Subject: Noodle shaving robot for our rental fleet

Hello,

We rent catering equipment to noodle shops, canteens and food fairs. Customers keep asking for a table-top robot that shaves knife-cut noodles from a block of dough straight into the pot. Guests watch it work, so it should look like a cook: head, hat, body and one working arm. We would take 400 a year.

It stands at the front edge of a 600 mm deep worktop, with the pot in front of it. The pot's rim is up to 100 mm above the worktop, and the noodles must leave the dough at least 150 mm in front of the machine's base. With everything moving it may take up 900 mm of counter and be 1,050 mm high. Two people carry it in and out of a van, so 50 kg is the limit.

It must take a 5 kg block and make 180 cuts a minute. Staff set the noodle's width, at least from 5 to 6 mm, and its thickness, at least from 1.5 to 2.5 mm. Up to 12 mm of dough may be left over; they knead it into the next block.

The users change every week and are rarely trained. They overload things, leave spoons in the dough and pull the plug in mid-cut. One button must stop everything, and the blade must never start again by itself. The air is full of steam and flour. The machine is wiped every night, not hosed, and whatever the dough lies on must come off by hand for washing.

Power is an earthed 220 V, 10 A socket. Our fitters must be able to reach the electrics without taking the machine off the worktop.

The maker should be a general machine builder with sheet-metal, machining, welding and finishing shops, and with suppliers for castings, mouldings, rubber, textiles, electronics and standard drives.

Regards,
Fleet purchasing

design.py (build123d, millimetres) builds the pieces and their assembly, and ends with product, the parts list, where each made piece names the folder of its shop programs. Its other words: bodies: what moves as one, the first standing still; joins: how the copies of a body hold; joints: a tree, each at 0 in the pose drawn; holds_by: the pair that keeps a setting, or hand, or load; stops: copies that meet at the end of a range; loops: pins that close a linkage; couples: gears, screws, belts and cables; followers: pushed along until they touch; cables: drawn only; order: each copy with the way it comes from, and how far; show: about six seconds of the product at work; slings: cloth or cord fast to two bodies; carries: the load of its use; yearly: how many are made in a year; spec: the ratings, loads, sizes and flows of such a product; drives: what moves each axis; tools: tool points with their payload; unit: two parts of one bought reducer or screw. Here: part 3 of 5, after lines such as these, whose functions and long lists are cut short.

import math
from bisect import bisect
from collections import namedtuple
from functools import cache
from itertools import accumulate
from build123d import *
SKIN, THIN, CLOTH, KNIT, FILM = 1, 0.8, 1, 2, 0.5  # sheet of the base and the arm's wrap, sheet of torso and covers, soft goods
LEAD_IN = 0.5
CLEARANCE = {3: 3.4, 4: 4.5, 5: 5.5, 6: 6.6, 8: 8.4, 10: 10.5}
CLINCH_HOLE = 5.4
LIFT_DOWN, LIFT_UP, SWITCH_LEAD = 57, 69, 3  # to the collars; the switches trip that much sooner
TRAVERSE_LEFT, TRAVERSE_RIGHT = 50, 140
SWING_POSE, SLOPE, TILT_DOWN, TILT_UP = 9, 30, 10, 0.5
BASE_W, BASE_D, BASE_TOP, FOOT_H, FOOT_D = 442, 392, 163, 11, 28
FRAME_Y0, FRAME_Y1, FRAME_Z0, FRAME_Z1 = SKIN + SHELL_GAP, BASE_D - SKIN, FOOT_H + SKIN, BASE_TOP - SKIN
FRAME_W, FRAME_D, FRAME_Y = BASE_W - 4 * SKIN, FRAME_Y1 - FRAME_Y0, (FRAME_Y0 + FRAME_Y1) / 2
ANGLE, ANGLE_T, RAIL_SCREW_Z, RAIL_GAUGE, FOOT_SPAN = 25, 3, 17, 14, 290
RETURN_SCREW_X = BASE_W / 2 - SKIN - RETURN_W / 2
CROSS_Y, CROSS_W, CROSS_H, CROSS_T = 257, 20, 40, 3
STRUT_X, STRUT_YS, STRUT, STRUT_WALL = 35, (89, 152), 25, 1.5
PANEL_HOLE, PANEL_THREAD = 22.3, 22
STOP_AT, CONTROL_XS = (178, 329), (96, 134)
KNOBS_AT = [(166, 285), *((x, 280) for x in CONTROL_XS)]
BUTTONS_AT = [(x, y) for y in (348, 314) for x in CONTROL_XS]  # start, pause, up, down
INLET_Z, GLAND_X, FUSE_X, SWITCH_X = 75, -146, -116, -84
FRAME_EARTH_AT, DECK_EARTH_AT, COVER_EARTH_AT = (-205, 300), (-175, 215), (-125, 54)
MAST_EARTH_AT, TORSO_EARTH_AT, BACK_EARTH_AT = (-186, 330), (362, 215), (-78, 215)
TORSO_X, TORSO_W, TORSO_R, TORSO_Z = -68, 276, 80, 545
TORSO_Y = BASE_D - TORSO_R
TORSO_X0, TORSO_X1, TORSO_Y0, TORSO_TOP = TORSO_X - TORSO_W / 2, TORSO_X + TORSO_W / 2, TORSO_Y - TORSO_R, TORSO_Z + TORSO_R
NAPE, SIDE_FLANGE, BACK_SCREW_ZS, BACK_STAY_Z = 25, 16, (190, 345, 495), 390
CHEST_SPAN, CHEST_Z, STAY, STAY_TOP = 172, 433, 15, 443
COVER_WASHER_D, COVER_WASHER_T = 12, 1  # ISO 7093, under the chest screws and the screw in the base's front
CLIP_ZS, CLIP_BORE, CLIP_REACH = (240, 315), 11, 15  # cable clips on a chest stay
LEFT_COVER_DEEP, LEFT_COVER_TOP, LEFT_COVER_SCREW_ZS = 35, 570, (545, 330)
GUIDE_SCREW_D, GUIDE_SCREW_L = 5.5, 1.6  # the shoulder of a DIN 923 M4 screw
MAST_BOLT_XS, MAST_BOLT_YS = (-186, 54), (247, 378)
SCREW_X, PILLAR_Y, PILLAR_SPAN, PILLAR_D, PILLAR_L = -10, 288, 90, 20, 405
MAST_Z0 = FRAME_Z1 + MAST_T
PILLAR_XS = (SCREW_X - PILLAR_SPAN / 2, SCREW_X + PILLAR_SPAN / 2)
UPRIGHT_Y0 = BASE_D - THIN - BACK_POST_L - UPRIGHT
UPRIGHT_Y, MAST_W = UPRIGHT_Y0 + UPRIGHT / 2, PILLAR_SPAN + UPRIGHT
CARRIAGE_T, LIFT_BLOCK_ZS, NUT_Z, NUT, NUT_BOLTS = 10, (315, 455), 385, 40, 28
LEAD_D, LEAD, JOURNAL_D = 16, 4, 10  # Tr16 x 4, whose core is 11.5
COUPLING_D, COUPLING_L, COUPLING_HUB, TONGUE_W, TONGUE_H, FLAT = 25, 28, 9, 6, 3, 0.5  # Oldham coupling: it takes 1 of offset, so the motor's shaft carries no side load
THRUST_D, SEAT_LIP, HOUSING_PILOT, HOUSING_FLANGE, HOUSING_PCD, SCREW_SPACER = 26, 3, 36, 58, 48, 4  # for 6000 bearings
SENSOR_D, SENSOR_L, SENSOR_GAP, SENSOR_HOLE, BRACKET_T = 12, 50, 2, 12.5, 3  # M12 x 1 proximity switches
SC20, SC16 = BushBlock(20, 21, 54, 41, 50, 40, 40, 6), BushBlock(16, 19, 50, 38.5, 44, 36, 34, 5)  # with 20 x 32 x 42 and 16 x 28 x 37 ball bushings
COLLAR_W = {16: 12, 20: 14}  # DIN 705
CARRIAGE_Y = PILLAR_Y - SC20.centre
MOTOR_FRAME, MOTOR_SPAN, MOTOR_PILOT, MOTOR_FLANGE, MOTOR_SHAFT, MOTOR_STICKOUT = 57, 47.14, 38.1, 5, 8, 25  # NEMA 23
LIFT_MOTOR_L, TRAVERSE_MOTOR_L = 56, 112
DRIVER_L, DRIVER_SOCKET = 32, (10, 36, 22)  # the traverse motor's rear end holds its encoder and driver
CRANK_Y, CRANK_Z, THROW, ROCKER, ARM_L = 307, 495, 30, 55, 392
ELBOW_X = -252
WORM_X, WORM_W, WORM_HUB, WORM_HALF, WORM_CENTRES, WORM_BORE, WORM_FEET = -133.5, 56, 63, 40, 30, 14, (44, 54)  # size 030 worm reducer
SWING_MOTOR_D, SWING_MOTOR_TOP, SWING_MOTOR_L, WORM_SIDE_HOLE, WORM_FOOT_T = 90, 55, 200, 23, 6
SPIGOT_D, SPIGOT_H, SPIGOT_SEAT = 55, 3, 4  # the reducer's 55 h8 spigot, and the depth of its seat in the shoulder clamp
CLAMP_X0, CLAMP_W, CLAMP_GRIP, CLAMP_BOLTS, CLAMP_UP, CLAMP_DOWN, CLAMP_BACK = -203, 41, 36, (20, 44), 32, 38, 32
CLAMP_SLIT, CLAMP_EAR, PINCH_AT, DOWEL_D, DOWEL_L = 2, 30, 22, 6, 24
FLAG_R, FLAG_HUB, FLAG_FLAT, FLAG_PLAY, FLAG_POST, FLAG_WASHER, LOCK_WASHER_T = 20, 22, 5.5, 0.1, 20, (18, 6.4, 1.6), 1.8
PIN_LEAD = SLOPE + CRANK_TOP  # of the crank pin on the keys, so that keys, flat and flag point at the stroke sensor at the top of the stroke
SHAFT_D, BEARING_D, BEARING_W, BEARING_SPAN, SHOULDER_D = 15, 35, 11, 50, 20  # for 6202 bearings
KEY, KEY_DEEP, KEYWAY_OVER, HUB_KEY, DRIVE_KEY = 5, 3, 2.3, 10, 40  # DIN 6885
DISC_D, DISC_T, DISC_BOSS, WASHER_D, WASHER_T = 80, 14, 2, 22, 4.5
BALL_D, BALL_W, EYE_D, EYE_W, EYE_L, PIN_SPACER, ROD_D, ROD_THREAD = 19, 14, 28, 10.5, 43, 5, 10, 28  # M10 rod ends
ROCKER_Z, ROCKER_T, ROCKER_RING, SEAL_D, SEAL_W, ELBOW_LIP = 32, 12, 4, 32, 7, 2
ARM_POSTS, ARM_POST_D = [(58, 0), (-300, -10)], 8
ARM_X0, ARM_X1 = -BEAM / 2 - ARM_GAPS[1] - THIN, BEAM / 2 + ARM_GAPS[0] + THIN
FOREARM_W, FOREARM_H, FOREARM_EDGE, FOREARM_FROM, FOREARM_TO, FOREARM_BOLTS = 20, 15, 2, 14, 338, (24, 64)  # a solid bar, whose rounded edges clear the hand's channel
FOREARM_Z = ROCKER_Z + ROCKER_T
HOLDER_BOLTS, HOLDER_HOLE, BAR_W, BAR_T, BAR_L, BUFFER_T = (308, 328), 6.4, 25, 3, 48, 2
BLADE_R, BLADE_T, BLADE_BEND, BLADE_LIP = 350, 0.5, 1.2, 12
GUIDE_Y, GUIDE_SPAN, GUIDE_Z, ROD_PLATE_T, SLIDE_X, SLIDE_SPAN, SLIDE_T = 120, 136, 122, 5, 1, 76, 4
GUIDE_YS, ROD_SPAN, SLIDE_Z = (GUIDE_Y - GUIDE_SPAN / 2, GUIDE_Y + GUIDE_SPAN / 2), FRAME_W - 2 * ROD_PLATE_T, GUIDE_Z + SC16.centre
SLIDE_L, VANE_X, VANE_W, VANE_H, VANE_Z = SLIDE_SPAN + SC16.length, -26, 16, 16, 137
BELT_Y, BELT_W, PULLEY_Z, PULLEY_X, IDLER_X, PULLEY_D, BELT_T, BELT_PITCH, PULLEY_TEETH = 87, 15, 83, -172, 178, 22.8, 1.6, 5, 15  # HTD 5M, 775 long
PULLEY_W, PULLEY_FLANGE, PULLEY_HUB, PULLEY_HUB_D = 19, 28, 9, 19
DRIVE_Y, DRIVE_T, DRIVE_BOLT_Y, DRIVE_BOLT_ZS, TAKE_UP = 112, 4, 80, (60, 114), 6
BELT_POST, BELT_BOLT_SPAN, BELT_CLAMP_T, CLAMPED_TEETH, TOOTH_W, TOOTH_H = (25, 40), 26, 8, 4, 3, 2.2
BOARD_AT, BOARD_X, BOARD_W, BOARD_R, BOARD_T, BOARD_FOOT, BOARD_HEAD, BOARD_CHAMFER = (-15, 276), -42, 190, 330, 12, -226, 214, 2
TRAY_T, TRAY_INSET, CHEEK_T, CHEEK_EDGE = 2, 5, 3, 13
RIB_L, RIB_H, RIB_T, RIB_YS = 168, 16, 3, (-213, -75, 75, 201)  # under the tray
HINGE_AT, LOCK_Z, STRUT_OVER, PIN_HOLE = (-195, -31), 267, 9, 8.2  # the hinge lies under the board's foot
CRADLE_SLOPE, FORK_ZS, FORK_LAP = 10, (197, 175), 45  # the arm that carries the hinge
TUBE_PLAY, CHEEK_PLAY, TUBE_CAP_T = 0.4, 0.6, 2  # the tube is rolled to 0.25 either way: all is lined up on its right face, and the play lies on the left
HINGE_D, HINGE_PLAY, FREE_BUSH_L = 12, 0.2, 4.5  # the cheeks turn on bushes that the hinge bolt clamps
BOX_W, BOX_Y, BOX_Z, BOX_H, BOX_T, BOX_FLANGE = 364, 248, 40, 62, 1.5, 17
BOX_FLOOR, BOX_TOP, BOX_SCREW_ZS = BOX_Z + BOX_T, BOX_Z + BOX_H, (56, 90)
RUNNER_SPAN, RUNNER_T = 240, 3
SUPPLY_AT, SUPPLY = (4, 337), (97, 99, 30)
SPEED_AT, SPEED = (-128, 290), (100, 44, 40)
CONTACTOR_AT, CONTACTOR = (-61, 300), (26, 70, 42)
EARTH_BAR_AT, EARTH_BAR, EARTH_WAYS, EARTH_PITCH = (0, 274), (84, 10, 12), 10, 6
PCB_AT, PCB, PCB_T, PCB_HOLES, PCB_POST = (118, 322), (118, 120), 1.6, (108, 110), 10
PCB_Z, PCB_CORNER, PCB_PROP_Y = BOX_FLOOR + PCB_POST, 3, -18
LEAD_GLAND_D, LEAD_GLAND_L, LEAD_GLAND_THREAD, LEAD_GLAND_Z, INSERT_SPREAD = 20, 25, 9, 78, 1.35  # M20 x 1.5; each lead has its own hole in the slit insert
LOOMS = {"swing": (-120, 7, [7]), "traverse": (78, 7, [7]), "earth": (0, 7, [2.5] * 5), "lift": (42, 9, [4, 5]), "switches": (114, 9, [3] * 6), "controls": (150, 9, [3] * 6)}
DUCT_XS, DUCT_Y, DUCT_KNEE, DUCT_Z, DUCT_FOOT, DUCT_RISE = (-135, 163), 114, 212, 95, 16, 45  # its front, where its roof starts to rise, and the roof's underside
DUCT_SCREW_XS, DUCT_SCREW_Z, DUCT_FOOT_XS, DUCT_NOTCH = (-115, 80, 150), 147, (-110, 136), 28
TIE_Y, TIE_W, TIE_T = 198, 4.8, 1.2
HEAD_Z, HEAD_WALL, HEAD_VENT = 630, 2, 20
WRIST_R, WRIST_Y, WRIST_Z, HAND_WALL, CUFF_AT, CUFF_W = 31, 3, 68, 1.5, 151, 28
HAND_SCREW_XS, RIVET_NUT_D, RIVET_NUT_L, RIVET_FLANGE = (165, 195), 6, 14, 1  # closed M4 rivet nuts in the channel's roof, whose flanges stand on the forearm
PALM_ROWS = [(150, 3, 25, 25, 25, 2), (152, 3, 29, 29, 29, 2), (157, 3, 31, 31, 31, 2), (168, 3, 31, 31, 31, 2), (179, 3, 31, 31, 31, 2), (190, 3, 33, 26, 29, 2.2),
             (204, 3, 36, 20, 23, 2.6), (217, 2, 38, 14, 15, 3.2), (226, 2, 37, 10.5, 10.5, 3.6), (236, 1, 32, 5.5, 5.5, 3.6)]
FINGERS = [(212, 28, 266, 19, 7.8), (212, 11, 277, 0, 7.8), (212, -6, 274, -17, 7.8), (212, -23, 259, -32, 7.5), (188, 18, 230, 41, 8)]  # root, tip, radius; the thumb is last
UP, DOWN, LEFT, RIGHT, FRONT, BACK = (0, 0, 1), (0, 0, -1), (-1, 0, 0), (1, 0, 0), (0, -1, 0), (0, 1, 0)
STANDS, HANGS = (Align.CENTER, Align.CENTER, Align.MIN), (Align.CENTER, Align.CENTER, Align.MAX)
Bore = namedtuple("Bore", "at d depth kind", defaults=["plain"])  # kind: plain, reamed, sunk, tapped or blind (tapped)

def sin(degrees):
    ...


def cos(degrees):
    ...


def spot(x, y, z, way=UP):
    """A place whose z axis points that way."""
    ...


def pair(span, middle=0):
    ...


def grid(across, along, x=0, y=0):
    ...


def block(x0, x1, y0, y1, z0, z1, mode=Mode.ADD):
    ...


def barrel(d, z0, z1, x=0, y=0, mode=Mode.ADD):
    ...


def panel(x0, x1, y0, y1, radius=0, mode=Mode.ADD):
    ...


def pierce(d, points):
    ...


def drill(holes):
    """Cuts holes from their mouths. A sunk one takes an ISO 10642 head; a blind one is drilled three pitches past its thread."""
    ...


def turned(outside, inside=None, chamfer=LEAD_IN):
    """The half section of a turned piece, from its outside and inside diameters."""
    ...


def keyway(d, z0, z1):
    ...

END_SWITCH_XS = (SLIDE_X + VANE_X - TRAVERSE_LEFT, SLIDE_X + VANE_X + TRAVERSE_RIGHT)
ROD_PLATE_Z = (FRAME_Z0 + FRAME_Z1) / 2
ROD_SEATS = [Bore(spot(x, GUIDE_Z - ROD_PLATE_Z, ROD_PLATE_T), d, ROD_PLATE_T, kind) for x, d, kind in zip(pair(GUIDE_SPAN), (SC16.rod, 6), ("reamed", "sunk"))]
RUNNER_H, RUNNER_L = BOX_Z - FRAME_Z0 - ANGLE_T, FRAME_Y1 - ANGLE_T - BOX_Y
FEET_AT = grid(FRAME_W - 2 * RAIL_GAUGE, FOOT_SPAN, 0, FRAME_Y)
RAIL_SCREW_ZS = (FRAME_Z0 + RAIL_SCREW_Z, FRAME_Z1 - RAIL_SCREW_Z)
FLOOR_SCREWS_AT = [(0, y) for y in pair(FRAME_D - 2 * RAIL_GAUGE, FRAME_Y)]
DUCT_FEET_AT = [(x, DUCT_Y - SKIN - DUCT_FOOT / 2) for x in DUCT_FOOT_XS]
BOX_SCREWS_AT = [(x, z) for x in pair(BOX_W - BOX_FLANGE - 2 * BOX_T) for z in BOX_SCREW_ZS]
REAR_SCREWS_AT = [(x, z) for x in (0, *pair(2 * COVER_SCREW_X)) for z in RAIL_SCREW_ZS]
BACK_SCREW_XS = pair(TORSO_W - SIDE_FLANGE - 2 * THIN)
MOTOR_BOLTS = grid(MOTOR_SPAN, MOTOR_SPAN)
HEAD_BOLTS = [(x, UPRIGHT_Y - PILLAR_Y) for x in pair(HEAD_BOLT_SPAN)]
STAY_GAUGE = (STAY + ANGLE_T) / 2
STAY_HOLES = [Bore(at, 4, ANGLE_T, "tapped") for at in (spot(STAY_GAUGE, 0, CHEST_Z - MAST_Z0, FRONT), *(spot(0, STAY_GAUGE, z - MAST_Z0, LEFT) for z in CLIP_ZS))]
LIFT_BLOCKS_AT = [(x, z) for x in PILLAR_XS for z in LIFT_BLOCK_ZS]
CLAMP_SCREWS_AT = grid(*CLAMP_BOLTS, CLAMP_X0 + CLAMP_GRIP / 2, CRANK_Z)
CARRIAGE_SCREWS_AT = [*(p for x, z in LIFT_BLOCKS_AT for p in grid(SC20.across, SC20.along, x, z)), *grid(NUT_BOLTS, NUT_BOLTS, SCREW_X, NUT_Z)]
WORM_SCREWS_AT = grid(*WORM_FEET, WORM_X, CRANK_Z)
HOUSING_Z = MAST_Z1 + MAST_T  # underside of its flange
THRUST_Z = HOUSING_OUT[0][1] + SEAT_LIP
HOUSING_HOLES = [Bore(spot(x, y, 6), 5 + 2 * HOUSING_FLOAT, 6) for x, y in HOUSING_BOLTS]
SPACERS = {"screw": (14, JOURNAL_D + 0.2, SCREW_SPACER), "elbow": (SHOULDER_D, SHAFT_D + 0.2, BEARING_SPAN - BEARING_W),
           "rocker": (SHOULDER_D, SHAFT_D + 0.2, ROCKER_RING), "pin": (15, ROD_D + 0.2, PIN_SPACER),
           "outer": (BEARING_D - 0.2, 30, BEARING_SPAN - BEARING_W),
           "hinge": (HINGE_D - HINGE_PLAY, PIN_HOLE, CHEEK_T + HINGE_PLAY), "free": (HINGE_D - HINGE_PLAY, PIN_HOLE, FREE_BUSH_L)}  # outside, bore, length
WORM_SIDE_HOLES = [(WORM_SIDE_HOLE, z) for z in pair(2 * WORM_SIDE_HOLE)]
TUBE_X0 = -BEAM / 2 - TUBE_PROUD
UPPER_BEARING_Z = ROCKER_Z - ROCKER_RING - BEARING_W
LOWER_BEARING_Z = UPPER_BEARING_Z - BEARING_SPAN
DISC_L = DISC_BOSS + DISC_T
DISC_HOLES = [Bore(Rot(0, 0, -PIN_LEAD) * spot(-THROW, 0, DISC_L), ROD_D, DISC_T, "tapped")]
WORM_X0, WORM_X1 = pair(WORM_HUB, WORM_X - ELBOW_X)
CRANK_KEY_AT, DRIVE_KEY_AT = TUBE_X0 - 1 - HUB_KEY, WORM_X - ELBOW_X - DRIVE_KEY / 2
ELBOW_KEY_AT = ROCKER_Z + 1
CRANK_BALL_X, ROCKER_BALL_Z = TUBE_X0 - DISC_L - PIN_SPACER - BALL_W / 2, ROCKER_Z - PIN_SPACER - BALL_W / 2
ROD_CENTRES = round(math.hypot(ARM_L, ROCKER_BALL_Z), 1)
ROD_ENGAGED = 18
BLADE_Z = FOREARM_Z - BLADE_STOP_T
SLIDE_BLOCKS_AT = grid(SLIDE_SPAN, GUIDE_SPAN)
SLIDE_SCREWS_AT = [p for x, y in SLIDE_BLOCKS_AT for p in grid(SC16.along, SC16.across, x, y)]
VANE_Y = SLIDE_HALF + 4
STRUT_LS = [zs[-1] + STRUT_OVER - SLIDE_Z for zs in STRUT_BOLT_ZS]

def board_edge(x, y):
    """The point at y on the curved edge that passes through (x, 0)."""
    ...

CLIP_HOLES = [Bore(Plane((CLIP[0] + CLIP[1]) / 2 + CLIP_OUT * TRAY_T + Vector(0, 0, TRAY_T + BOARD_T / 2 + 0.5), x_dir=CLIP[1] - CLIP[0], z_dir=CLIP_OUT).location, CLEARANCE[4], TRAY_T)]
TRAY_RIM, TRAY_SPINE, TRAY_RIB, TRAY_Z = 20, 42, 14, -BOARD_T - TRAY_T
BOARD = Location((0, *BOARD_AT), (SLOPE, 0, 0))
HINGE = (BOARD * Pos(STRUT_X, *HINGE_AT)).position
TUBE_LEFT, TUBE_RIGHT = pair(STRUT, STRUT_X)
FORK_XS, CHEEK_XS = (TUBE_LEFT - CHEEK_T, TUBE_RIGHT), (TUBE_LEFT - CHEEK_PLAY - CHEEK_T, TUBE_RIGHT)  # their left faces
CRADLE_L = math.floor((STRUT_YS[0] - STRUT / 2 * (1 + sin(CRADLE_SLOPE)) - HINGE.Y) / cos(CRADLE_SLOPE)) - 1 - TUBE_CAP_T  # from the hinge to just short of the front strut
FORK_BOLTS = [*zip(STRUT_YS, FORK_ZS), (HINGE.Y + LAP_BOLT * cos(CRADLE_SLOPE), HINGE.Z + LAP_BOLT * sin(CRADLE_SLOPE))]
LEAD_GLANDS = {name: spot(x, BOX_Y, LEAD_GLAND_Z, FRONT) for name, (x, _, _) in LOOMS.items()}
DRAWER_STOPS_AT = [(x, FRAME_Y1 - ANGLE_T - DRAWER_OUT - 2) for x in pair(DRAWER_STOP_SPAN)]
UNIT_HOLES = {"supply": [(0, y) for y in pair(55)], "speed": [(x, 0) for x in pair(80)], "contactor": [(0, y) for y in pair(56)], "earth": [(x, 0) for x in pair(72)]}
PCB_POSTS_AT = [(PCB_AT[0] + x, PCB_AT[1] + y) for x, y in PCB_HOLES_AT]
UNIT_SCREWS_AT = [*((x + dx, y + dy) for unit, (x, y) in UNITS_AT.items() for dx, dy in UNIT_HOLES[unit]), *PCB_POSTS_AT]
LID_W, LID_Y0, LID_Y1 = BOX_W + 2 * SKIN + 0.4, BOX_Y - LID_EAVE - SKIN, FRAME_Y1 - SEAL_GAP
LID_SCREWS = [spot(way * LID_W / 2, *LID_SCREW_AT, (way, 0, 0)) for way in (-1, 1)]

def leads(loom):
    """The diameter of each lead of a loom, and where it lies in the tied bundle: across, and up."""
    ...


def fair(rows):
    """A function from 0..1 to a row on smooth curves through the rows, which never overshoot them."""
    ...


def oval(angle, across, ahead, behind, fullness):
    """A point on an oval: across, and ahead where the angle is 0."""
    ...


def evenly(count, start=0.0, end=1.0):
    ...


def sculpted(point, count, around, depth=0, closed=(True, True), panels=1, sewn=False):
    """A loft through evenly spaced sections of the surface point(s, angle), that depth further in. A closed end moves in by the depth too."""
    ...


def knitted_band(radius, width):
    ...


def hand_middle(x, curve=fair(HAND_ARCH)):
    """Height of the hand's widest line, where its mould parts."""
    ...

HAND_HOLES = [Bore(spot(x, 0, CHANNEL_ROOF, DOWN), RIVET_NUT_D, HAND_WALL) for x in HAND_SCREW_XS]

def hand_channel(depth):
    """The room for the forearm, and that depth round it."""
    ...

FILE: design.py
def hand_form(depth=0):
    """The hand as a solid, that depth under its skin."""
    def limb(rows, count):
        row = fair(rows)

        def point(s, angle):
            x, y, *shape = row(s)
            across, up = oval(angle, *shape)
            return Vector(x, y - across, hand_middle(x) + up)
        return sculpted(point, count, evenly(32, -math.pi, math.pi), depth)

    def finger(x0, y0, x1, y1, r):
        shank = [(x0 + (x1 - r - x0) * t, r * (1.05 - 0.1 * t)) for t in evenly(4)]
        tip = [(x1 - r + r * math.sin(a), 0.95 * r * math.cos(a)) for a in (0.4, 0.8, 1.1, 1.35)]
        return [(x, y0 + (y1 - y0) * (x - x0) / (x1 - x0), w, w, w, 2) for x, w in shank + tip]

    return limb(PALM_ROWS, 36).fuse(*(limb(finger(*f), 24) for f in FINGERS)) - hand_channel(depth)


def make_hand():
    """A closed shell, whose two holes the rivet nuts shut; it is unscrewed for washing."""
    with BuildPart() as part:
        add(hand_form())
        add(hand_form(HAND_WALL), mode=Mode.SUBTRACT)
        drill(HAND_HOLES)
    return part.part


def make_cuff():
    return knitted_band(WRIST_R, CUFF_W)


# ---------------------------------------------------------------- bought parts

HEX_KEY = {3: 2.5, 4: 3, 5: 4, 6: 5, 8: 6, 10: 8}
CAP_HEAD = {3: 5.5, 4: 7, 5: 8.5, 6: 10, 8: 13, 10: 16}
BUTTON_HEAD = {3: 5.7, 4: 7.6, 5: 9.5, 6: 10.5, 10: 17.5}
NUTS = {"M5": (5, 8, 4.7), "M4": (4, 7, 3.2), "M6": (6, 10, 5.2), "M8": (8, 13, 6.8), "M10": (10, 16, 8.4), "thin M10": (10, 16, 5), "thin M12": (12, 18, 6), "thin M16": (16, 24, 8),
        "lock M6": (6, 10, 7), "lock M8": (8, 13, 9.2), "gland M20": (20, 26, 6), "panel M22": (22, 25, 3)}  # thread, across flats, height


def hexagon(across, z0, z1, mode=Mode.ADD):
    extrude(Pos(0, 0, z0) * Face(Wire.make_polygon([(across / 2 / cos(30) * cos(a), across / 2 / cos(30) * sin(a)) for a in range(0, 360, 60)])), amount=z1 - z0, dir=UP, mode=mode)


@cache
def make_screw(standard, d, length):
    with BuildPart() as part:
        barrel(d, -length, 0)
        chamfer(part.edges().sort_by(Axis.Z)[0], min(0.12 * d, 0.6))
        top = {"ISO4762": d, "ISO7380": 0.55 * d}.get(standard, 0)
        if standard == "ISO4762":
            barrel(CAP_HEAD[d], 0, top)
        if standard == "ISO7380":
            barrel(BUTTON_HEAD[d], 0, top)
            fillet(part.edges().sort_by(Axis.Z)[-1], 0.85 * top)
        if standard == "ISO10642":
            Cone(d / 2, 1.12 * d, 0.62 * d, align=HANGS)
        if standard == "ISO4017":
            hexagon(CAP_HEAD[d], 0, 0.66 * d)
        else:
            hexagon(HEX_KEY[d] * (1 if standard == "ISO4762" else 0.6), top - 0.4 * d, top, Mode.SUBTRACT)
    return part.part


@cache
def make_nut(kind):
    d, across, height = NUTS[kind]
    with BuildPart() as part:
        hexagon(across, 0, height)
        barrel(d, 0, height, mode=Mode.SUBTRACT)
    return part.part


def make_wing_nut():
    with BuildPart() as part:
        Cone(8, 6.4, 10.4, align=STANDS)
        with BuildSketch(Plane.XZ):
            Polygon((-7, 3.7), (7, 3.7), (20, 18), (14, 20.8), (5, 10.4), (-5, 10.4), (-14, 20.8), (-20, 18), align=None)
        extrude(amount=1.6, both=True)
        barrel(8, 0, 21, mode=Mode.SUBTRACT)
    return part.part


def make_wing_screw():
    with BuildPart() as part:
        barrel(4, -10, 0)
        barrel(7, 0, 4)
        with BuildSketch(Plane.XZ) as wings:
            Polygon((-3, 1), (3, 1), (11, 7), (8, 11), (0, 5), (-8, 11), (-11, 7), align=None)
            fillet(wings.vertices().filter_by(lambda v: v.Y > 6), 1.5)
        extrude(amount=0.8, both=True)
    return part.part


@cache
def make_ring(outside, bore, height, chamfer=0):
    with BuildPart() as part:
        if chamfer:
            revolve(turned([(outside, 0, height)], [(bore, 0, height)], chamfer), Axis.Z)
        else:
            barrel(outside, 0, height)
            barrel(bore, 0, height, mode=Mode.SUBTRACT)
    return part.part


@cache
def make_clinch_nut():
    with BuildPart() as part:
        barrel(7.9, 0, 2)
        barrel(CLINCH_HOLE, -0.75, 0)
        barrel(4, -0.75, 2, mode=Mode.SUBTRACT)
    return part.part


RIVET_THREAD = RIVET_NUT_L - 2


@cache
def make_rivet_nut():
    """As set, from the face of its flange."""
    back = RIVET_FLANGE + HAND_WALL
    with BuildPart() as part:
        barrel(9, 0, RIVET_FLANGE)
        barrel(RIVET_NUT_D, 0, RIVET_NUT_L)
        barrel(8.5, back, back + 1.2)
        barrel(4, 0, RIVET_THREAD, mode=Mode.SUBTRACT)
    return part.part


@cache
def make_guide_screw():
    with BuildPart() as part:
        barrel(4, -5, 0)
        barrel(GUIDE_SCREW_D, 0, GUIDE_SCREW_L)
        barrel(8.5, GUIDE_SCREW_L, GUIDE_SCREW_L + 2.4)
        block(-5, 5, -0.5, 0.5, GUIDE_SCREW_L + 1.2, GUIDE_SCREW_L + 2.4, Mode.SUBTRACT)
    return part.part


@cache
def make_tube_cap():
    with BuildPart() as part:
        with BuildSketch():
            RectangleRounded(STRUT, STRUT, 1.5 * STRUT_WALL)
        extrude(amount=TUBE_CAP_T)
        chamfer(part.faces().sort_by(Axis.Z)[-1].edges(), STRUT_WALL)  # leads the cheeks in
    return part.part


def make_dowel():
    with BuildPart() as part:
        revolve(turned([(DOWEL_D, 0, DOWEL_L)], chamfer=0.6), Axis.Z)
    return part.part


WELD_STUD_L, WELD_STUD_FLANGE, EARTH_WASHER_T = 14, 1, 0.6


@cache
def make_weld_stud():
    with BuildPart() as part:
        barrel(6.5, 0, WELD_STUD_FLANGE)
        barrel(5, 0, WELD_STUD_L)
    return part.part


STANDOFF_STUD, STANDOFF_THREAD = 6, 8


@cache
def make_standoff(length):
    """M4, male and female."""
    with BuildPart() as part:
        hexagon(7, 0, length)
        barrel(4, -STANDOFF_STUD, 0)
        barrel(4, length - STANDOFF_THREAD, length, mode=Mode.SUBTRACT)
    return part.part


@cache
def make_board_post():
    with BuildPart() as part:
        hexagon(5.5, 0, PCB_POST)
        barrel(3, 0, PCB_POST, mode=Mode.SUBTRACT)
    return part.part


@cache
def make_foot():
    with BuildPart() as part:
        Cone(FOOT_D / 2 - 2, FOOT_D / 2, FOOT_H, align=HANGS)
        barrel(10, 0, 16)
    return part.part


@cache
def make_key(length, square_ends=False):
    with BuildPart() as part:
        with BuildSketch(Plane.YZ):
            Rectangle(KEY, length) if square_ends else SlotOverall(length, KEY, rotation=90)
        extrude(amount=KEY)
    return part.part


def make_circlip(groove, width):  # without its eyes
    with BuildPart() as part:
        barrel(groove, 0, width)
        barrel(groove - 5, 0, width, 0.6, mode=Mode.SUBTRACT)
        block(0, groove, -4, 4, 0, width, Mode.SUBTRACT)
    return part.part


def make_lip_seal():
    with BuildPart() as part:
        with BuildSketch(Plane.XZ):
            r, lip = SEAL_D / 2, SHOULDER_D / 2
            Polygon((r, 0), (r, SEAL_W), (r - 1.5, SEAL_W), (r - 1.5, 1.5), (lip + 2, 1.5), (lip + 1.6, SEAL_W - 1), (lip, SEAL_W - 1), (lip, SEAL_W - 2), (lip + 0.8, 0), align=None)
        revolve(axis=Axis.Z)
    return part.part


def bush_holes(size):
    return [Bore(spot(x, y, 0, DOWN), size.screw, 12, "blind") for x, y in grid(size.across, size.along)]


@cache
def make_bush_block(size):
    with BuildPart() as part:
        with BuildSketch(Plane.XZ):
            w, ear = size.width / 2, size.height - 7
            Polygon((-w, 0), (w, 0), (w, ear), (w - 8, ear), (w - 14, size.height), (14 - w, size.height), (8 - w, ear), (-w, ear), align=None)
            pierce(size.rod + 0.04, [(0, size.centre)])
        extrude(amount=size.length / 2, both=True)
        drill(bush_holes(size))
    return part.part


def collar_holes(bore):
    return [Bore(spot(bore / 2 + 6, 0, COLLAR_W[bore] / 2, RIGHT), 6, 8, "tapped")]


@cache
def make_shaft_collar(bore):
    with BuildPart() as part:
        add(make_ring(bore + 12, bore + 0.04, COLLAR_W[bore], LEAD_IN))
        drill(collar_holes(bore))
    return part.part


LIFT_OUTLET = spot(MOTOR_FRAME / 2 + 3, 0, 7 - LIFT_MOTOR_L, RIGHT)
TRAVERSE_OUTLET = spot((MOTOR_FRAME + DRIVER_SOCKET[0]) / 2, 0, 2 - TRAVERSE_MOTOR_L, DOWN)


def stepper(length):
    """From its shaft, on its face; the screws pass its corners from behind."""
    with BuildPart() as part:
        with BuildSketch():
            RectangleRounded(MOTOR_FRAME, MOTOR_FRAME, 4)
            pierce(5.2, MOTOR_BOLTS)
        extrude(amount=-length)
        with BuildSketch(Plane.XY.offset(-MOTOR_FLANGE)), Locations(*grid(MOTOR_FRAME, MOTOR_FRAME)):
            RectangleRounded(20, 20, 5)
        extrude(amount=-length, mode=Mode.SUBTRACT)
        barrel(MOTOR_PILOT, 0, 1.6)
        barrel(MOTOR_SHAFT + 0.1, -20, 2, mode=Mode.SUBTRACT)
    return part.part


def make_lift_motor():
    with BuildPart() as part:
        add(stepper(LIFT_MOTOR_L))
        with Locations(LIFT_OUTLET):
            barrel(9, -4, 0)
    return part.part


def make_traverse_motor():
    """The ribbed housing on its rear end is the driver's heat sink."""
    with BuildPart() as part:
        add(stepper(TRAVERSE_MOTOR_L))
        with Locations((0, 0, -TRAVERSE_MOTOR_L)), GridLocations(6, MOTOR_FRAME, 5, 2):
            Box(3, 8, DRIVER_L, align=STANDS, mode=Mode.SUBTRACT)
        with Locations(TRAVERSE_OUTLET):
            Box(*DRIVER_SOCKET, align=HANGS)
    return part.part


@cache
def make_stepper_shaft():
    with BuildPart() as part:
        revolve(turned([(MOTOR_SHAFT - 0.01, -19.9, MOTOR_STICKOUT)]), Axis.Z)
        block(MOTOR_SHAFT / 2 - FLAT, MOTOR_SHAFT, -4, 4, 5, MOTOR_STICKOUT, Mode.SUBTRACT)
    return part.part


WORM_HOLES = [*(Bore(spot(-WORM_HALF, y, z, LEFT), 6.5, WORM_FOOT_T) for z, y in grid(*WORM_FEET)), *(Bore(spot(x, y, WORM_W / 2), 6, 11, "blind") for x, y in WORM_SIDE_HOLES)]
WORM_SLEEVE, TERMINAL_BOX = 25, (-35, -10, -105, -65)


def make_swing_motor():
    """From its hollow shaft; it lies as the shoulder clamp does."""
    with BuildPart() as part:
        with BuildSketch():
            RectangleRounded(2 * WORM_HALF, 2 * WORM_HALF, 5)
        extrude(amount=WORM_W / 2, both=True)
        with Locations(*((WORM_FOOT_T - WORM_HALF + 6, y, z) for y, z in grid(2 * WORM_HALF, WORM_W))):  # room for the nuts behind its feet
            Box(12, 42, 28, mode=Mode.SUBTRACT)
        barrel(SPIGOT_D - 0.03, *pair(WORM_W + 2 * SPIGOT_H))
        with Locations(spot(WORM_CENTRES, 0, 0, BACK)):
            barrel(WORM_W - 4, -SWING_MOTOR_TOP, WORM_HALF - 2)
            barrel(SWING_MOTOR_D, -SWING_MOTOR_TOP, 8 - SWING_MOTOR_TOP)
            barrel(SWING_MOTOR_D - 2, 30 - SWING_MOTOR_TOP - SWING_MOTOR_L, -SWING_MOTOR_TOP)
            barrel(SWING_MOTOR_D, -SWING_MOTOR_TOP - SWING_MOTOR_L, 30 - SWING_MOTOR_TOP - SWING_MOTOR_L)
        block(*TERMINAL_BOX, -16, 16)
        barrel(WORM_SLEEVE + 0.1, -WORM_HUB, WORM_HUB, mode=Mode.SUBTRACT)
        drill(WORM_HOLES)
    return part.part


def make_swing_motor_sleeve():
    with BuildPart() as part:
        add(make_ring(WORM_SLEEVE, WORM_BORE + 0.03, WORM_HUB, LEAD_IN))
        keyway(WORM_BORE, 0, WORM_HUB)
    return part.part


COUPLING_Z = FRAME_Z1 + MOTOR_STICKOUT - COUPLING_HUB - TONGUE_H
COUPLING_HOLES = [Bore(spot(COUPLING_D / 2, 0, COUPLING_HUB / 2, RIGHT), 5, COUPLING_D / 2 - 3, "tapped")]

def make_coupling_hub(bore, turn):
    with BuildPart() as part:
        barrel(COUPLING_D, 0, COUPLING_HUB)
        with BuildSketch(Plane.XY.offset(COUPLING_HUB)):
            Circle(COUPLING_D / 2)
            Rectangle(2 * COUPLING_D, TONGUE_W, rotation=turn, mode=Mode.INTERSECT)
        extrude(amount=TONGUE_H)
        barrel(bore + 0.02, 0, COUPLING_L, mode=Mode.SUBTRACT)
        drill(COUPLING_HOLES)
    return part.part


def make_coupling_disc():
    """From its middle; the hubs' tongues slide in its crossed slots."""
    gap = COUPLING_L - 2 * COUPLING_HUB
    with BuildPart() as part:
        barrel(COUPLING_D, *pair(gap - 0.2))
        barrel(JOURNAL_D + 2, *pair(gap), mode=Mode.SUBTRACT)
        for z, turn in zip(pair(gap - 0.2), (0, 90)):
            with Locations((0, 0, z)):
                Box(2 * COUPLING_D, TONGUE_W, 2 * TONGUE_H, rotation=(0, 0, turn), mode=Mode.SUBTRACT)
    return part.part


SCREW_FOOT = COUPLING_Z + COUPLING_L - COUPLING_HUB - TONGUE_H
SCREW_NECK = HOUSING_Z + THRUST_Z - SCREW_FOOT
SCREW_NUT_Z = SCREW_NECK + 16 + SCREW_SPACER
SCREW_L = SCREW_NUT_Z + 2 * NUTS["thin M10"][2] + 2
LEAD_NUT_HOLES = [Bore(spot(x, -SC20.centre, z, FRONT), 6, 12, "blind") for x, z in grid(NUT_BOLTS, NUT_BOLTS)]


def make_lead_screw():  # the Tr16 x 4 thread is drawn plain
    with BuildPart() as part:
        revolve(turned([(JOURNAL_D - 0.02, 0, 22), (LEAD_D, 22, SCREW_NECK - 2), (SPACERS["screw"][0], SCREW_NECK - 2, SCREW_NECK), (JOURNAL_D, SCREW_NECK, SCREW_L)]), Axis.Z)
        block(JOURNAL_D / 2 - FLAT, JOURNAL_D, -6, 6, 0, 16, Mode.SUBTRACT)
    return part.part


def make_lead_nut():
    with BuildPart() as part:
        Box(NUT, 2 * SC20.centre, NUT)
        Cylinder(LEAD_D / 2 + 0.05, NUT, mode=Mode.SUBTRACT)
        drill(LEAD_NUT_HOLES)
    return part.part


PULLEY_HOLES = [Bore(spot(PULLEY_HUB_D / 2, 0, -PULLEY_HUB / 2, RIGHT), 5, PULLEY_HUB_D / 2 - 3, "tapped")]


def toothed_wheel():
    with BuildPart() as part:
        with BuildSketch():
            Circle(PULLEY_D / 2)
            with PolarLocations(PULLEY_D / 2 - 0.5, PULLEY_TEETH, 180 / PULLEY_TEETH):
                Circle(1.5, mode=Mode.SUBTRACT)
        extrude(amount=PULLEY_W)
        barrel(PULLEY_FLANGE, 0, 1.5)
        barrel(PULLEY_FLANGE, PULLEY_W - 1.5, PULLEY_W)
    return part.part


def make_pulley():
    with BuildPart() as part:
        add(toothed_wheel())
        barrel(PULLEY_HUB_D, -PULLEY_HUB, 0)
        barrel(MOTOR_SHAFT + 0.02, -PULLEY_HUB, PULLEY_W, mode=Mode.SUBTRACT)
        drill(PULLEY_HOLES)
    return part.part


def make_idler():
    with BuildPart() as part:
        add(toothed_wheel())
        barrel(12.1, 0, PULLEY_W, mode=Mode.SUBTRACT)
    return part.part


PULLEY_Y = BELT_Y + PULLEY_W / 2


def make_idler_hub():
    with BuildPart() as part:
        barrel(16, PULLEY_Y - DRIVE_Y + DRIVE_T, -0.1)
        barrel(12, -0.1, PULLEY_W + 0.1)
        barrel(8.1, -PULLEY_W, 2 * PULLEY_W, mode=Mode.SUBTRACT)
    return part.part


def make_belt():  # its back alone, without the teeth
    with BuildPart() as part:
        with BuildSketch():
            SlotCenterToCenter(IDLER_X - PULLEY_X, PULLEY_D + 2 * BELT_T)
            SlotCenterToCenter(IDLER_X - PULLEY_X, PULLEY_D, mode=Mode.SUBTRACT)
        extrude(amount=BELT_W / 2, both=True)
    return part.part


@cache
def make_rod_end():
    with BuildPart() as part:
        Cylinder(EYE_D / 2, EYE_W, rotation=(0, 90, 0))
        with Locations((0, 0, EYE_D / 2 - 2)):
            Cone(EYE_W / 2, 7.5, 9, align=STANDS)
        barrel(15, EYE_D / 2 + 7, EYE_L)
        hexagon(17, EYE_L - 6.5, EYE_L)
        Sphere(BALL_D / 2 + 0.05, mode=Mode.SUBTRACT)
        barrel(ROD_D, EYE_L - ROD_ENGAGED - 2, EYE_L, mode=Mode.SUBTRACT)
    return part.part


@cache
def make_rod_end_ball():
    with BuildPart() as part:
        Sphere(BALL_D / 2)
        Cylinder(BALL_D, BALL_W, mode=Mode.INTERSECT)
        Cylinder(ROD_D / 2 + 0.02, BALL_W, mode=Mode.SUBTRACT)
    return part.part


@cache
def make_proximity_switch(length=SENSOR_L):
    with BuildPart() as part:
        barrel(SENSOR_D, 0, length)
        chamfer(part.edges().filter_by(GeomType.CIRCLE), LEAD_IN)
    return part.part


CONTROL_DEEP, FUSE_DEEP, TAG, MAINS_POLES = 34, 26, 6, 2


def tags_at(d, poles):
    """The tags that the current comes in by, pole for pole, then those that it leaves by."""
    pitch = d / 2.5
    return [(x, (k - (poles - 1) / 2) * pitch) for x in pair(pitch) for k in range(poles)]


def panel_body(d, deep, poles=1):
    """What a panel part has behind the panel: its threaded barrel and solder tags."""
    barrel(d, -deep, 0)
    for x, y in tags_at(d, poles):
        block(x - 0.4, x + 0.4, y - 2, y + 2, -deep - TAG, -deep)


@cache
def make_push_button():
    with BuildPart() as part:
        barrel(25, 0, 2)
        barrel(17, 2, 4)
        fillet(part.edges().sort_by(Axis.Z)[-1], 1)
        panel_body(PANEL_THREAD, CONTROL_DEEP)
    return part.part


def make_stop_button():
    with BuildPart() as part:
        barrel(32, 17, 28)
        fillet(part.edges().sort_by(Axis.Z)[-1], 8)
        barrel(16, 10, 17)
        barrel(26, 0, 10)
        panel_body(PANEL_THREAD, CONTROL_DEEP)
    return part.part


@cache
def make_rotary_control(ticks, poles=1):
    with BuildPart() as part:
        barrel(26, 0, 4)
        with Locations((0, 0, 4)), PolarLocations(11, ticks, -45, 270, endpoint=True):
            Box(2.5, 0.6, 0.6, mode=Mode.SUBTRACT)
        barrel(18, 4, 10)
        block(-2.5, 2.5, -9, 9, 10, 15)
        panel_body(PANEL_THREAD, CONTROL_DEEP, poles)
    return part.part


def make_fuse_holder():
    with BuildPart() as part:
        barrel(16, 0, 3)
        barrel(13, 3, 11)
        panel_body(SENSOR_D, FUSE_DEEP)
    return part.part


def make_gland():
    with BuildPart() as part:
        barrel(21.2, 5.5, 25)
        fillet(part.edges().sort_by(Axis.Z)[-1], 3)
        barrel(16, -8, 5.5)
        hexagon(19, 0, 3.5)
        barrel(8, -8, 25, mode=Mode.SUBTRACT)
    return part.part


def make_mains_plug():
    with BuildPart() as part:
        with BuildSketch():
            RectangleRounded(34, 36, 9)
        extrude(amount=20)
        for x, y in ((-7.9, -5), (7.9, -5), (0, 9)):
            block(x - 0.75, x + 0.75, y - 3.2, y + 3.2, 20, 38)
    return part.part


@cache
def make_lead_gland(loom):
    """Its cap squeezes the insert onto each lead."""
    with BuildPart() as part:
        barrel(23, 7, LEAD_GLAND_L)
        fillet(part.edges().sort_by(Axis.Z)[-1], 4)
        hexagon(24, 7, 16)
        hexagon(24, 0, 4)
        barrel(LEAD_GLAND_D, -LEAD_GLAND_THREAD, 7)
        barrel(15, -LEAD_GLAND_THREAD, LEAD_GLAND_L - 10, mode=Mode.SUBTRACT)
        for d, at in leads(loom):
            barrel(d, 0, LEAD_GLAND_L, at.X * INSERT_SPREAD, at.Y * INSERT_SPREAD, Mode.SUBTRACT)
    return part.part


@cache
def make_cable_tie(bundle):
    """From the underside of the duct's roof, through whose slots it runs."""
    with BuildPart() as part:
        with BuildSketch(Plane.XZ):
            for band, mode in ((TIE_T, Mode.ADD), (0, Mode.SUBTRACT)):
                panel(*pair(bundle + 2 * band), -bundle / 2, SKIN + band, mode=mode)
                with Locations((0, -bundle / 2)):
                    Circle(bundle / 2 + band, mode=mode)
        extrude(amount=TIE_W / 2, both=True)
        block(bundle / 2, bundle / 2 + 5, *pair(TIE_W + 3), -6, 0)
    return part.part


@cache
def make_cable_clip():
    with BuildPart() as part:
        with BuildSketch(Plane.XZ):
            with Locations((CLIP_REACH, CLIP_BORE / 2 + 1)):
                Circle(CLIP_BORE / 2 + 1)
                panel(-CLIP_REACH - 5, 0, -CLIP_BORE / 2 - 1, 1 - CLIP_BORE / 2)
                Circle(CLIP_BORE / 2, mode=Mode.SUBTRACT)
        extrude(amount=5, both=True)
        barrel(CLEARANCE[4], 0, 2, mode=Mode.SUBTRACT)
    return part.part


def unit_holes(unit):
    return [Bore(spot(x, y, 0, DOWN), 3, 6, "blind") for x, y in UNIT_HOLES[unit]]


TERMINAL_STEP, TERMINAL_LOW = 14, 12


def make_power_supply():
    w, length, h = SUPPLY
    with BuildPart() as part:
        Box(w, length, h, align=STANDS)
        block(-w / 2, w / 2, -length / 2, TERMINAL_STEP - length / 2, h - TERMINAL_LOW, h, Mode.SUBTRACT)
        with Locations((0, (TERMINAL_STEP - length) / 2, h - TERMINAL_LOW)), GridLocations(9.5, 0, 8, 1):  # barriers between the seven terminals
            Box(1.2, 12, 8, align=STANDS)
        drill(unit_holes("supply"))
    return part.part


def make_speed_controller():
    w, length, h = SPEED
    with BuildPart() as part:
        Box(w, length, h, align=STANDS)
        block(-w / 2, w / 2, -length / 2, TERMINAL_STEP - length / 2, h - TERMINAL_LOW, h, Mode.SUBTRACT)
        with Locations((0, TERMINAL_STEP / 2, h)), GridLocations(8, 0, 11, 1):  # heat sink
            Box(5, length - TERMINAL_STEP, 14, align=HANGS, mode=Mode.SUBTRACT)
        drill(unit_holes("speed"))
    return part.part


def make_contactor():
    w, length, h = CONTACTOR
    with BuildPart() as part:
        Box(w, length, h - TERMINAL_LOW, align=STANDS)
        Box(w, length - 2 * TERMINAL_STEP, h, align=STANDS)
        drill(unit_holes("contactor"))
    return part.part


def make_earth_bar():
    with BuildPart() as part:
        Box(*EARTH_BAR, align=STANDS)
        with Locations((0, 0, EARTH_BAR[2])), GridLocations(EARTH_PITCH, 0, EARTH_WAYS, 1):
            Hole(1.5, 4)
        drill(unit_holes("earth"))
    return part.part


# ---------------------------------------------------------------- where the pieces lie

def in_sheet(at, holes, depth):
    return [at * hole.at * Pos(0, 0, depth) for hole in holes]


TORSO, MAST = Pos(TORSO_X, TORSO_Y, TORSO_Z), Pos(SCREW_X, PILLAR_Y, 0)
SPINDLE = MAST * Rot(0, 0, 90)  # its set screws face the back
COUPLING_HUBS = [SPINDLE * Pos(0, 0, COUPLING_Z), SPINDLE * spot(0, 0, COUPLING_Z + COUPLING_L, DOWN)]
HEAD = Pos(TORSO_X, TORSO_Y, HEAD_Z)
TRAY, CRADLE = BOARD * Pos(0, 0, TRAY_Z), Location(HINGE, (CRADLE_SLOPE - 90, 0, 0))
SLIDE = Pos(SLIDE_X, GUIDE_Y, SLIDE_Z)
WORM, CLAMP = spot(WORM_X, CRANK_Y, CRANK_Z, RIGHT), spot(CLAMP_X0, CRANK_Y, CRANK_Z, RIGHT)
MOTOR, PULLEY, IDLER = spot(PULLEY_X, DRIVE_Y, PULLEY_Z, FRONT), spot(PULLEY_X, PULLEY_Y, PULLEY_Z, FRONT), spot(IDLER_X, PULLEY_Y, PULLEY_Z, FRONT)
ARM = Location((ELBOW_X, CRANK_Y, CRANK_Z), (SLOPE, 0, 0))
ELBOW = ARM * Pos(0, -ARM_L, 0)
FOREARM = ELBOW * Rot(0, 0, SWING_POSE)
ROCKER_BALL = Vector(-ROCKER * cos(SWING_POSE), -ARM_L - ROCKER * sin(SWING_POSE), ROCKER_BALL_Z)
SPAN = math.hypot(ROCKER_BALL.Y, ROCKER_BALL.Z)
CRANK_POSE = math.degrees(math.atan2(ROCKER_BALL.Z, ROCKER_BALL.Y)
                          - math.acos((ROD_CENTRES ** 2 - (CRANK_BALL_X - ROCKER_BALL.X) ** 2 - THROW ** 2 - SPAN ** 2) / (2 * THROW * SPAN)))
CRANK_BALL = Vector(CRANK_BALL_X, -THROW * cos(CRANK_POSE), -THROW * sin(CRANK_POSE))
CRANK = ARM * Rot(CRANK_POSE - PIN_LEAD, 0, 0) * spot(0, 0, 0, RIGHT)
DISC = ARM * Rot(CRANK_POSE - PIN_LEAD, 0, 0) * spot(TUBE_X0, 0, 0, LEFT)
FLAG = CRANK * Pos(0, 0, WORM_X1)
ROD = ARM * Plane(CRANK_BALL, x_dir=(ROCKER_BALL - CRANK_BALL).cross(Vector(UP)), z_dir=ROCKER_BALL - CRANK_BALL).location
PINS = [DISC * DISC_HOLES[0].at, FOREARM * spot(-ROCKER, 0, ROCKER_Z, DOWN)]
ROD_ENDS = [ROD, ROD * Location((0, 0, ROD_CENTRES), (180, 0, 90))]
SHAFT_ENDS = [DISC * Pos(0, 0, DISC_L - WASHER_T), FOREARM * Pos(0, 0, FOREARM_Z)]
ROD_PLATES = [Plane((way * ROD_SPAN / 2, GUIDE_Y, ROD_PLATE_Z), x_dir=(0, way, 0), z_dir=(way, 0, 0)).location for way in (-1, 1)]
SWITCH_ZS = (NUT_Z - NUT / 2 - LIFT_DOWN + SWITCH_LEAD, NUT_Z + NUT / 2 + LIFT_UP - SWITCH_LEAD)
STROKE_PLATE = WORM * Pos(0, 0, WORM_W / 2 + FLAG_POST)
SENSORS = [*(spot(x, GUIDE_Y + VANE_Y + 2 * SLIDE_T + SENSOR_GAP, VANE_Z, BACK) for x in END_SWITCH_XS),
           *(spot(SCREW_X, PILLAR_Y + SC20.centre + SENSOR_GAP, z, BACK) for z in SWITCH_ZS), WORM * Pos(FLAG_R, 0, WORM_HUB / 2 + BRACKET_T + SENSOR_GAP)]
CONTROLS = [Pos(x, y, BASE_TOP) for x, y in (STOP_AT, *KNOBS_AT, *BUTTONS_AT)]
GLAND, FUSE, MAIN_SWITCH = (spot(x, BASE_D, INLET_Z, BACK) for x in (GLAND_X, FUSE_X, SWITCH_X))
LIFT_COLLARS = [Pos(PILLAR_XS[0], PILLAR_Y, z) * Rot(0, 0, 90) for z in (LIFT_BLOCK_ZS[0] - SC20.length / 2 - LIFT_DOWN - COLLAR_W[PILLAR_D], LIFT_BLOCK_ZS[1] + SC20.length / 2 + LIFT_UP)]
GUIDE_COLLARS = [spot(x, GUIDE_YS[0], GUIDE_Z, RIGHT) for x in (SLIDE_X - SLIDE_L / 2 - TRAVERSE_LEFT - COLLAR_W[SC16.rod], SLIDE_X + SLIDE_L / 2 + TRAVERSE_RIGHT)]
TILT_BOLTS = [(TUBE_LEFT - FREE_BUSH_L, TUBE_RIGHT + CHEEK_T + HINGE_PLAY, HINGE.Y, HINGE.Z), (CHEEK_XS[0], TUBE_RIGHT + CHEEK_T, STRUT_YS[1], LOCK_Z)]  # head, washer, axis
LIFT_MOTOR, TRAVERSE_MOTOR, PLUG = MAST * Pos(0, 0, FRAME_Z1), MOTOR * Rot(0, 0, 90), spot(40, BASE_D + 88, 18, RIGHT)
CLIPS = in_sheet(Pos(TORSO_X - CHEST_SPAN / 2 - STAY_GAUGE, TORSO_Y0 + THIN, MAST_Z0), STAY_HOLES[1:], 0)
WELD_STUDS = [Pos(*FRAME_EARTH_AT, FRAME_Z0 + ANGLE_T), spot(*DECK_EARTH_AT, FRAME_Z1, DOWN), spot(COVER_EARTH_AT[0], FRAME_Y1, COVER_EARTH_AT[1], FRONT),
              Pos(*MAST_EARTH_AT, MAST_Z0), spot(TORSO_X0 + THIN, *TORSO_EARTH_AT, RIGHT), spot(BACK_EARTH_AT[0], BASE_D - THIN, BACK_EARTH_AT[1], FRONT)]
EARTH_POINTS = [at * Pos(0, 0, WELD_STUD_FLANGE) for at in WELD_STUDS]  # frame, deck, rear cover, mast, torso, back cover
FACE_SCREWS = [spot(0, 0, RAIL_SCREW_ZS[0], FRONT), *(spot(x, TORSO_Y0, CHEST_Z, FRONT) for x in pair(CHEST_SPAN, TORSO_X))]
BOARD_CLIP = TRAY * CLIP_HOLES[0].at


def behind(at, depth=SKIN):
    """The far side of a sheet, looking away from it."""
    return at * Location((0, 0, -depth), (180, 0, 0))


def on_flat(hole, shaft, length=8):
    """Where a set screw in that hole stands when its tip bears on the shaft's flat."""
    return hole.at * Pos(0, 0, shaft / 2 - FLAT + length - hole.at.position.X)


PLACES = {
    "Long rail": [Location((0, FRAME_Y0, FRAME_Z0)), Location((0, FRAME_Y1, FRAME_Z0), (0, 0, 180)), Location((0, FRAME_Y0, FRAME_Z1), (0, 180, 0))],
    "Side rail": [Location((way * FRAME_W / 2, FRAME_Y, z), (0, 0, way * 90)) * Rot(0, turn, 0) for z, turn in ((FRAME_Z0, 0), (FRAME_Z1, 180)) for way in (-1, 1)],
    "Post": [Location((x, y, FRAME_Z0 + ANGLE), (0, 0, turn)) for (x, y), turn in zip(grid(FRAME_W, FRAME_D, 0, FRAME_Y), (0, -90, 90, 180))],
    "Rod plate": ROD_PLATES,
    "Box runner": [Location((x, BOX_Y, BOX_Z - RUNNER_H), (0, 0, 90)) for x in pair(RUNNER_SPAN)],
    "Foot nut": [Pos(x, y, FRAME_Z0 + ANGLE_T) * Rot(0, 0, 90) for x, y in FEET_AT],
    "Foot": [Pos(x, y, FOOT_H) for x, y in FEET_AT],
    "Floor screw": [spot(x, y, FOOT_H, DOWN) for x, y in FLOOR_SCREWS_AT],
    "Rear corner": [spot(x, BASE_D, 0, FRONT) for x in pair(2 * RETURN_SCREW_X)],
    "Cover washer": FACE_SCREWS,
    "Shell screw": [FACE_SCREWS[0] * Pos(0, 0, COVER_WASHER_T), *(spot(x, BASE_D, z, BACK) for x in pair(2 * RETURN_SCREW_X) for z in RAIL_SCREW_ZS)],
    "Rear cover screw": [spot(x, BASE_D, z, BACK) for x, z in REAR_SCREWS_AT],
    "Guide rod": [spot(-way * ROD_SPAN / 2, y, GUIDE_Z, (way, 0, 0)) for y, way in zip(GUIDE_YS, (1, -1))],
    "Guide rod screw": [at * ROD_SEATS[1].at for at in ROD_PLATES],
    "Traverse bushing": [SLIDE * spot(x, y, 0, DOWN) * Rot(0, 0, 90) for x, y in SLIDE_BLOCKS_AT],
    "Traverse collar": GUIDE_COLLARS,
    "Collar screw": [at * collar_holes(d)[0].at for collars, d in ((GUIDE_COLLARS, SC16.rod), (LIFT_COLLARS, PILLAR_D)) for at in collars],
    "Slide screw": [SLIDE * Pos(x, y, SLIDE_T) for x, y in SLIDE_SCREWS_AT],
    "Belt screw": [Pos(SLIDE_X, y, SLIDE_Z + SLIDE_T) for y in pair(BELT_BOLT_SPAN, BELT_Y)],
    "Bracket screw": [spot(way * FRAME_W / 2, DRIVE_BOLT_Y, z, (way, 0, 0)) for way in (-1, 1) for z in DRIVE_BOLT_ZS],
    "Bracket nut": [spot(way * (ROD_SPAN / 2 - DRIVE_T), DRIVE_BOLT_Y, z, (-way, 0, 0)) for way in (-1, 1) for z in DRIVE_BOLT_ZS],
    "Traverse motor screw": [behind(MOTOR * Pos(x, y), MOTOR_FLANGE) for x, y in MOTOR_BOLTS],
    "Cheek": [BOARD * spot(x, 0, 0, RIGHT) for x in CHEEK_XS],
    "Tray rib": [TRAY * spot(board_edge(BOARD_X + BOARD_W / 2, y).X, y + RIB_T / 2, 0, FRONT) for y in RIB_YS],
    "Tube cap": [*(Pos(STRUT_X, y, SLIDE_Z + length) for y, length in zip(STRUT_YS, STRUT_LS)), CRADLE * spot(0, 0, -STRUT_OVER, DOWN), CRADLE * Pos(0, 0, CRADLE_L)],
    "Fork plate": [spot(x, HINGE.Y, HINGE.Z, RIGHT) for x in FORK_XS],
    "Fork bolt": [spot(FORK_XS[0], y, z, LEFT) for y, z in FORK_BOLTS],
    "Fork nut": [spot(FORK_XS[1] + CHEEK_T, y, z, RIGHT) for y, z in FORK_BOLTS],
    "Tilt bolt": [spot(x, y, z, LEFT) for x, _, y, z in TILT_BOLTS],
    "Tilt washer": [spot(x, y, z, RIGHT) for _, x, y, z in TILT_BOLTS],
    "Box nut": [*(spot(x, FRAME_Y1 - BOX_T, z, FRONT) for x, z in BOX_SCREWS_AT), *(behind(at, (LID_W - BOX_W) / 2 + BOX_T) for at in LID_SCREWS)],
    "Box screw": [*(spot(x, BASE_D, z, BACK) for x, z in BOX_SCREWS_AT), *LID_SCREWS],
    "Unit screw": [spot(x, y, BOX_Z, DOWN) for x, y in UNIT_SCREWS_AT],
    "Board post": [Pos(x, y, BOX_FLOOR) for x, y in PCB_POSTS_AT],
    "Board screw": [Pos(x, y, PCB_Z + PCB_T) for x, y in PCB_POSTS_AT],
    "Motor gland": [LEAD_GLANDS["swing"], LEAD_GLANDS["traverse"]],
    "Signal gland": [LEAD_GLANDS["switches"], LEAD_GLANDS["controls"]],
    "Lead gland nut": [behind(at, BOX_T) for at in LEAD_GLANDS.values()],
    "Drawer stop nut": [Pos(x, y, BOX_FLOOR) for x, y in DRAWER_STOPS_AT],
    "Drawer stop": [Pos(x, y, BOX_FLOOR + 2) for x, y in DRAWER_STOPS_AT],
    "Duct nut": [Pos(x, y, FRAME_Z0 + SKIN) for x, y in DUCT_FEET_AT],
    "Duct screw": [*(spot(x, CROSS_Y - CROSS_T - SKIN, DUCT_SCREW_Z, FRONT) for x in DUCT_SCREW_XS), *(spot(x, y, FOOT_H, DOWN) for x, y in DUCT_FEET_AT)],
    "Cable tie": [Pos(LOOMS[loom][0], TIE_Y, DUCT_Z) for loom in ("swing", "traverse", "earth")],
    "Loom tie": [Pos(LOOMS[loom][0], TIE_Y, DUCT_Z) for loom in ("lift", "switches", "controls")],
    "Weld stud": WELD_STUDS,
    "Earth nut": [at * Pos(0, 0, z) for at in EARTH_POINTS for z in (0, NUTS["M5"][2] + EARTH_WASHER_T)],
    "Earth washer": [at * Pos(0, 0, NUTS["M5"][2]) for at in EARTH_POINTS],
    "Size knob": CONTROLS[2:4],
    "Push button": CONTROLS[4:],
    "Panel nut": [behind(at) for at in (*CONTROLS, MAIN_SWITCH)],
    "Upright": [Pos(x, UPRIGHT_Y, MAST_Z0) for x in PILLAR_XS],
    "Chest stay": [Pos(x - STAY_GAUGE, TORSO_Y0 + THIN, MAST_Z0) for x in pair(CHEST_SPAN, TORSO_X)],
    "Cable clip": CLIPS,
    "Clip screw": [at * Pos(0, 0, 2) for at in CLIPS],
    "Switch plate": [spot(SCREW_X, UPRIGHT_Y0, z, FRONT) for z in SWITCH_ZS],
    "Mast bolt": [Pos(x, y, MAST_Z0) for x in MAST_BOLT_XS for y in MAST_BOLT_YS],
    "Mast nut": [spot(x, y, FRAME_Z1 - ANGLE_T, DOWN) for x in MAST_BOLT_XS for y in MAST_BOLT_YS],
    "Pillar": [Pos(x, PILLAR_Y, MAST_Z0) for x in PILLAR_XS],
    "Pillar screw": [spot(x, PILLAR_Y, z, way) for z, way in ((FRAME_Z1, DOWN), (HOUSING_Z, UP)) for x in PILLAR_XS],
    "Lift collar": LIFT_COLLARS,
    "Lift motor screw": [behind(LIFT_MOTOR * Pos(x, y), MOTOR_FLANGE) for x, y in MOTOR_BOLTS],
    "Coupling screw": [at * on_flat(COUPLING_HOLES[0], d) for at, d in zip(COUPLING_HUBS, (MOTOR_SHAFT, JOURNAL_D))],
    "Lift bushing": [spot(x, CARRIAGE_Y, z, BACK) for x, z in LIFT_BLOCKS_AT],
    "Carriage screw": [spot(x, CARRIAGE_Y - CARRIAGE_T, z, FRONT) for x, z in CARRIAGE_SCREWS_AT],
    "Worm screw": [spot(x, CARRIAGE_Y - CARRIAGE_T, z, FRONT) for x, z in WORM_SCREWS_AT],
    "Worm nut": [spot(x, CARRIAGE_Y + WORM_FOOT_T, z, BACK) for x, z in WORM_SCREWS_AT],
    "Clamp screw": [spot(x, CARRIAGE_Y - CARRIAGE_T - SKIN, z, FRONT) for x, z in CLAMP_SCREWS_AT],
    "Head plate screw": [MAST * Pos(x, y, HOUSING_Z) for x, y in HEAD_BOLTS],
    "Housing screw": in_sheet(MAST * Pos(0, 0, HOUSING_Z), HOUSING_HOLES, 0),
    "Screw bearing": [MAST * Pos(0, 0, HOUSING_Z + THRUST_Z + k * 8) for k in (0, 1)],
    "Screw nut": [MAST * Pos(0, 0, SCREW_FOOT + SCREW_NUT_Z + k * NUTS["thin M10"][2]) for k in (0, 1)],
    "Travel switch": SENSORS[:2],
    "Lift switch": SENSORS[2:4],
    "Switch nut": [at for face, t in (*((spot(x, CROSS_Y, VANE_Z, BACK), CROSS_T) for x in END_SWITCH_XS), *((spot(SCREW_X, UPRIGHT_Y0, z, BACK), BRACKET_T) for z in SWITCH_ZS),
                                      (STROKE_PLATE * Pos(FLAG_R, 0, BRACKET_T), BRACKET_T)) for at in (face, behind(face, t))],
    "Stroke post": [WORM * Pos(x, y, WORM_W / 2) for x, y in WORM_SIDE_HOLES],
    "Stroke plate screw": [STROKE_PLATE * Pos(x, y, BRACKET_T) for x, y in WORM_SIDE_HOLES],
    "Arm bearing": [ARM * spot(TUBE_X0, 0, 0, RIGHT), ELBOW * Pos(0, 0, LOWER_BEARING_Z), ELBOW * Pos(0, 0, UPPER_BEARING_Z)],
    "Hub key": [CRANK * Pos(SHAFT_D / 2 - KEY_DEEP, 0, CRANK_KEY_AT + HUB_KEY / 2), FOREARM * Pos(SHAFT_D / 2 - KEY_DEEP, 0, ELBOW_KEY_AT + HUB_KEY / 2)],
    "End washer": SHAFT_ENDS,
    "End screw": [at * Pos(0, 0, WASHER_T) for at in SHAFT_ENDS],
    "Pin spacer": PINS,
    "Rod end ball": [at * Pos(0, 0, PIN_SPACER + BALL_W / 2) for at in PINS],
    "Pin screw": [at * Pos(0, 0, PIN_SPACER + BALL_W) for at in PINS],
    "Rod end": ROD_ENDS,
    "Rod nut": [at * Pos(0, 0, EYE_L) for at in ROD_ENDS],
    "Arm post": [ARM * spot(ARM_X0 + THIN, y, z, RIGHT) for y, z in ARM_POSTS],

    "Arm screw": [ARM * spot(x, y, z, way) for x, way in ((ARM_X1, RIGHT), (ARM_X0, LEFT)) for y, z in ARM_POSTS],
    "Forearm screw": [FOREARM * Pos(x, 0, FOREARM_Z + FOREARM_H) for x in FOREARM_BOLTS],
    "Hand nut": [FOREARM * Pos(x, 0, FOREARM_Z + FOREARM_H) for x in HAND_SCREW_XS],
    "Hand screw": [FOREARM * spot(x, 0, FOREARM_Z, DOWN) for x in HAND_SCREW_XS],
    "Blade washer": [FOREARM * Pos(x, 0, BLADE_Z) for x in HOLDER_BOLTS],
    "Blade bolt": [FOREARM * spot(x, 0, BLADE_Z - BLADE_T - BAR_T, DOWN) for x in HOLDER_BOLTS],
    "Blade nut": [FOREARM * Pos(x, 0, FOREARM_Z + FOREARM_H) for x in HOLDER_BOLTS],
    "Torso nut": [*(spot(TORSO_X + x, BASE_D - 2 * THIN, z, FRONT) for x in BACK_SCREW_XS for z in BACK_SCREW_ZS), *(spot(TORSO_X1 - THIN, TORSO_Y, z, LEFT) for z in LEFT_COVER_SCREW_ZS)],
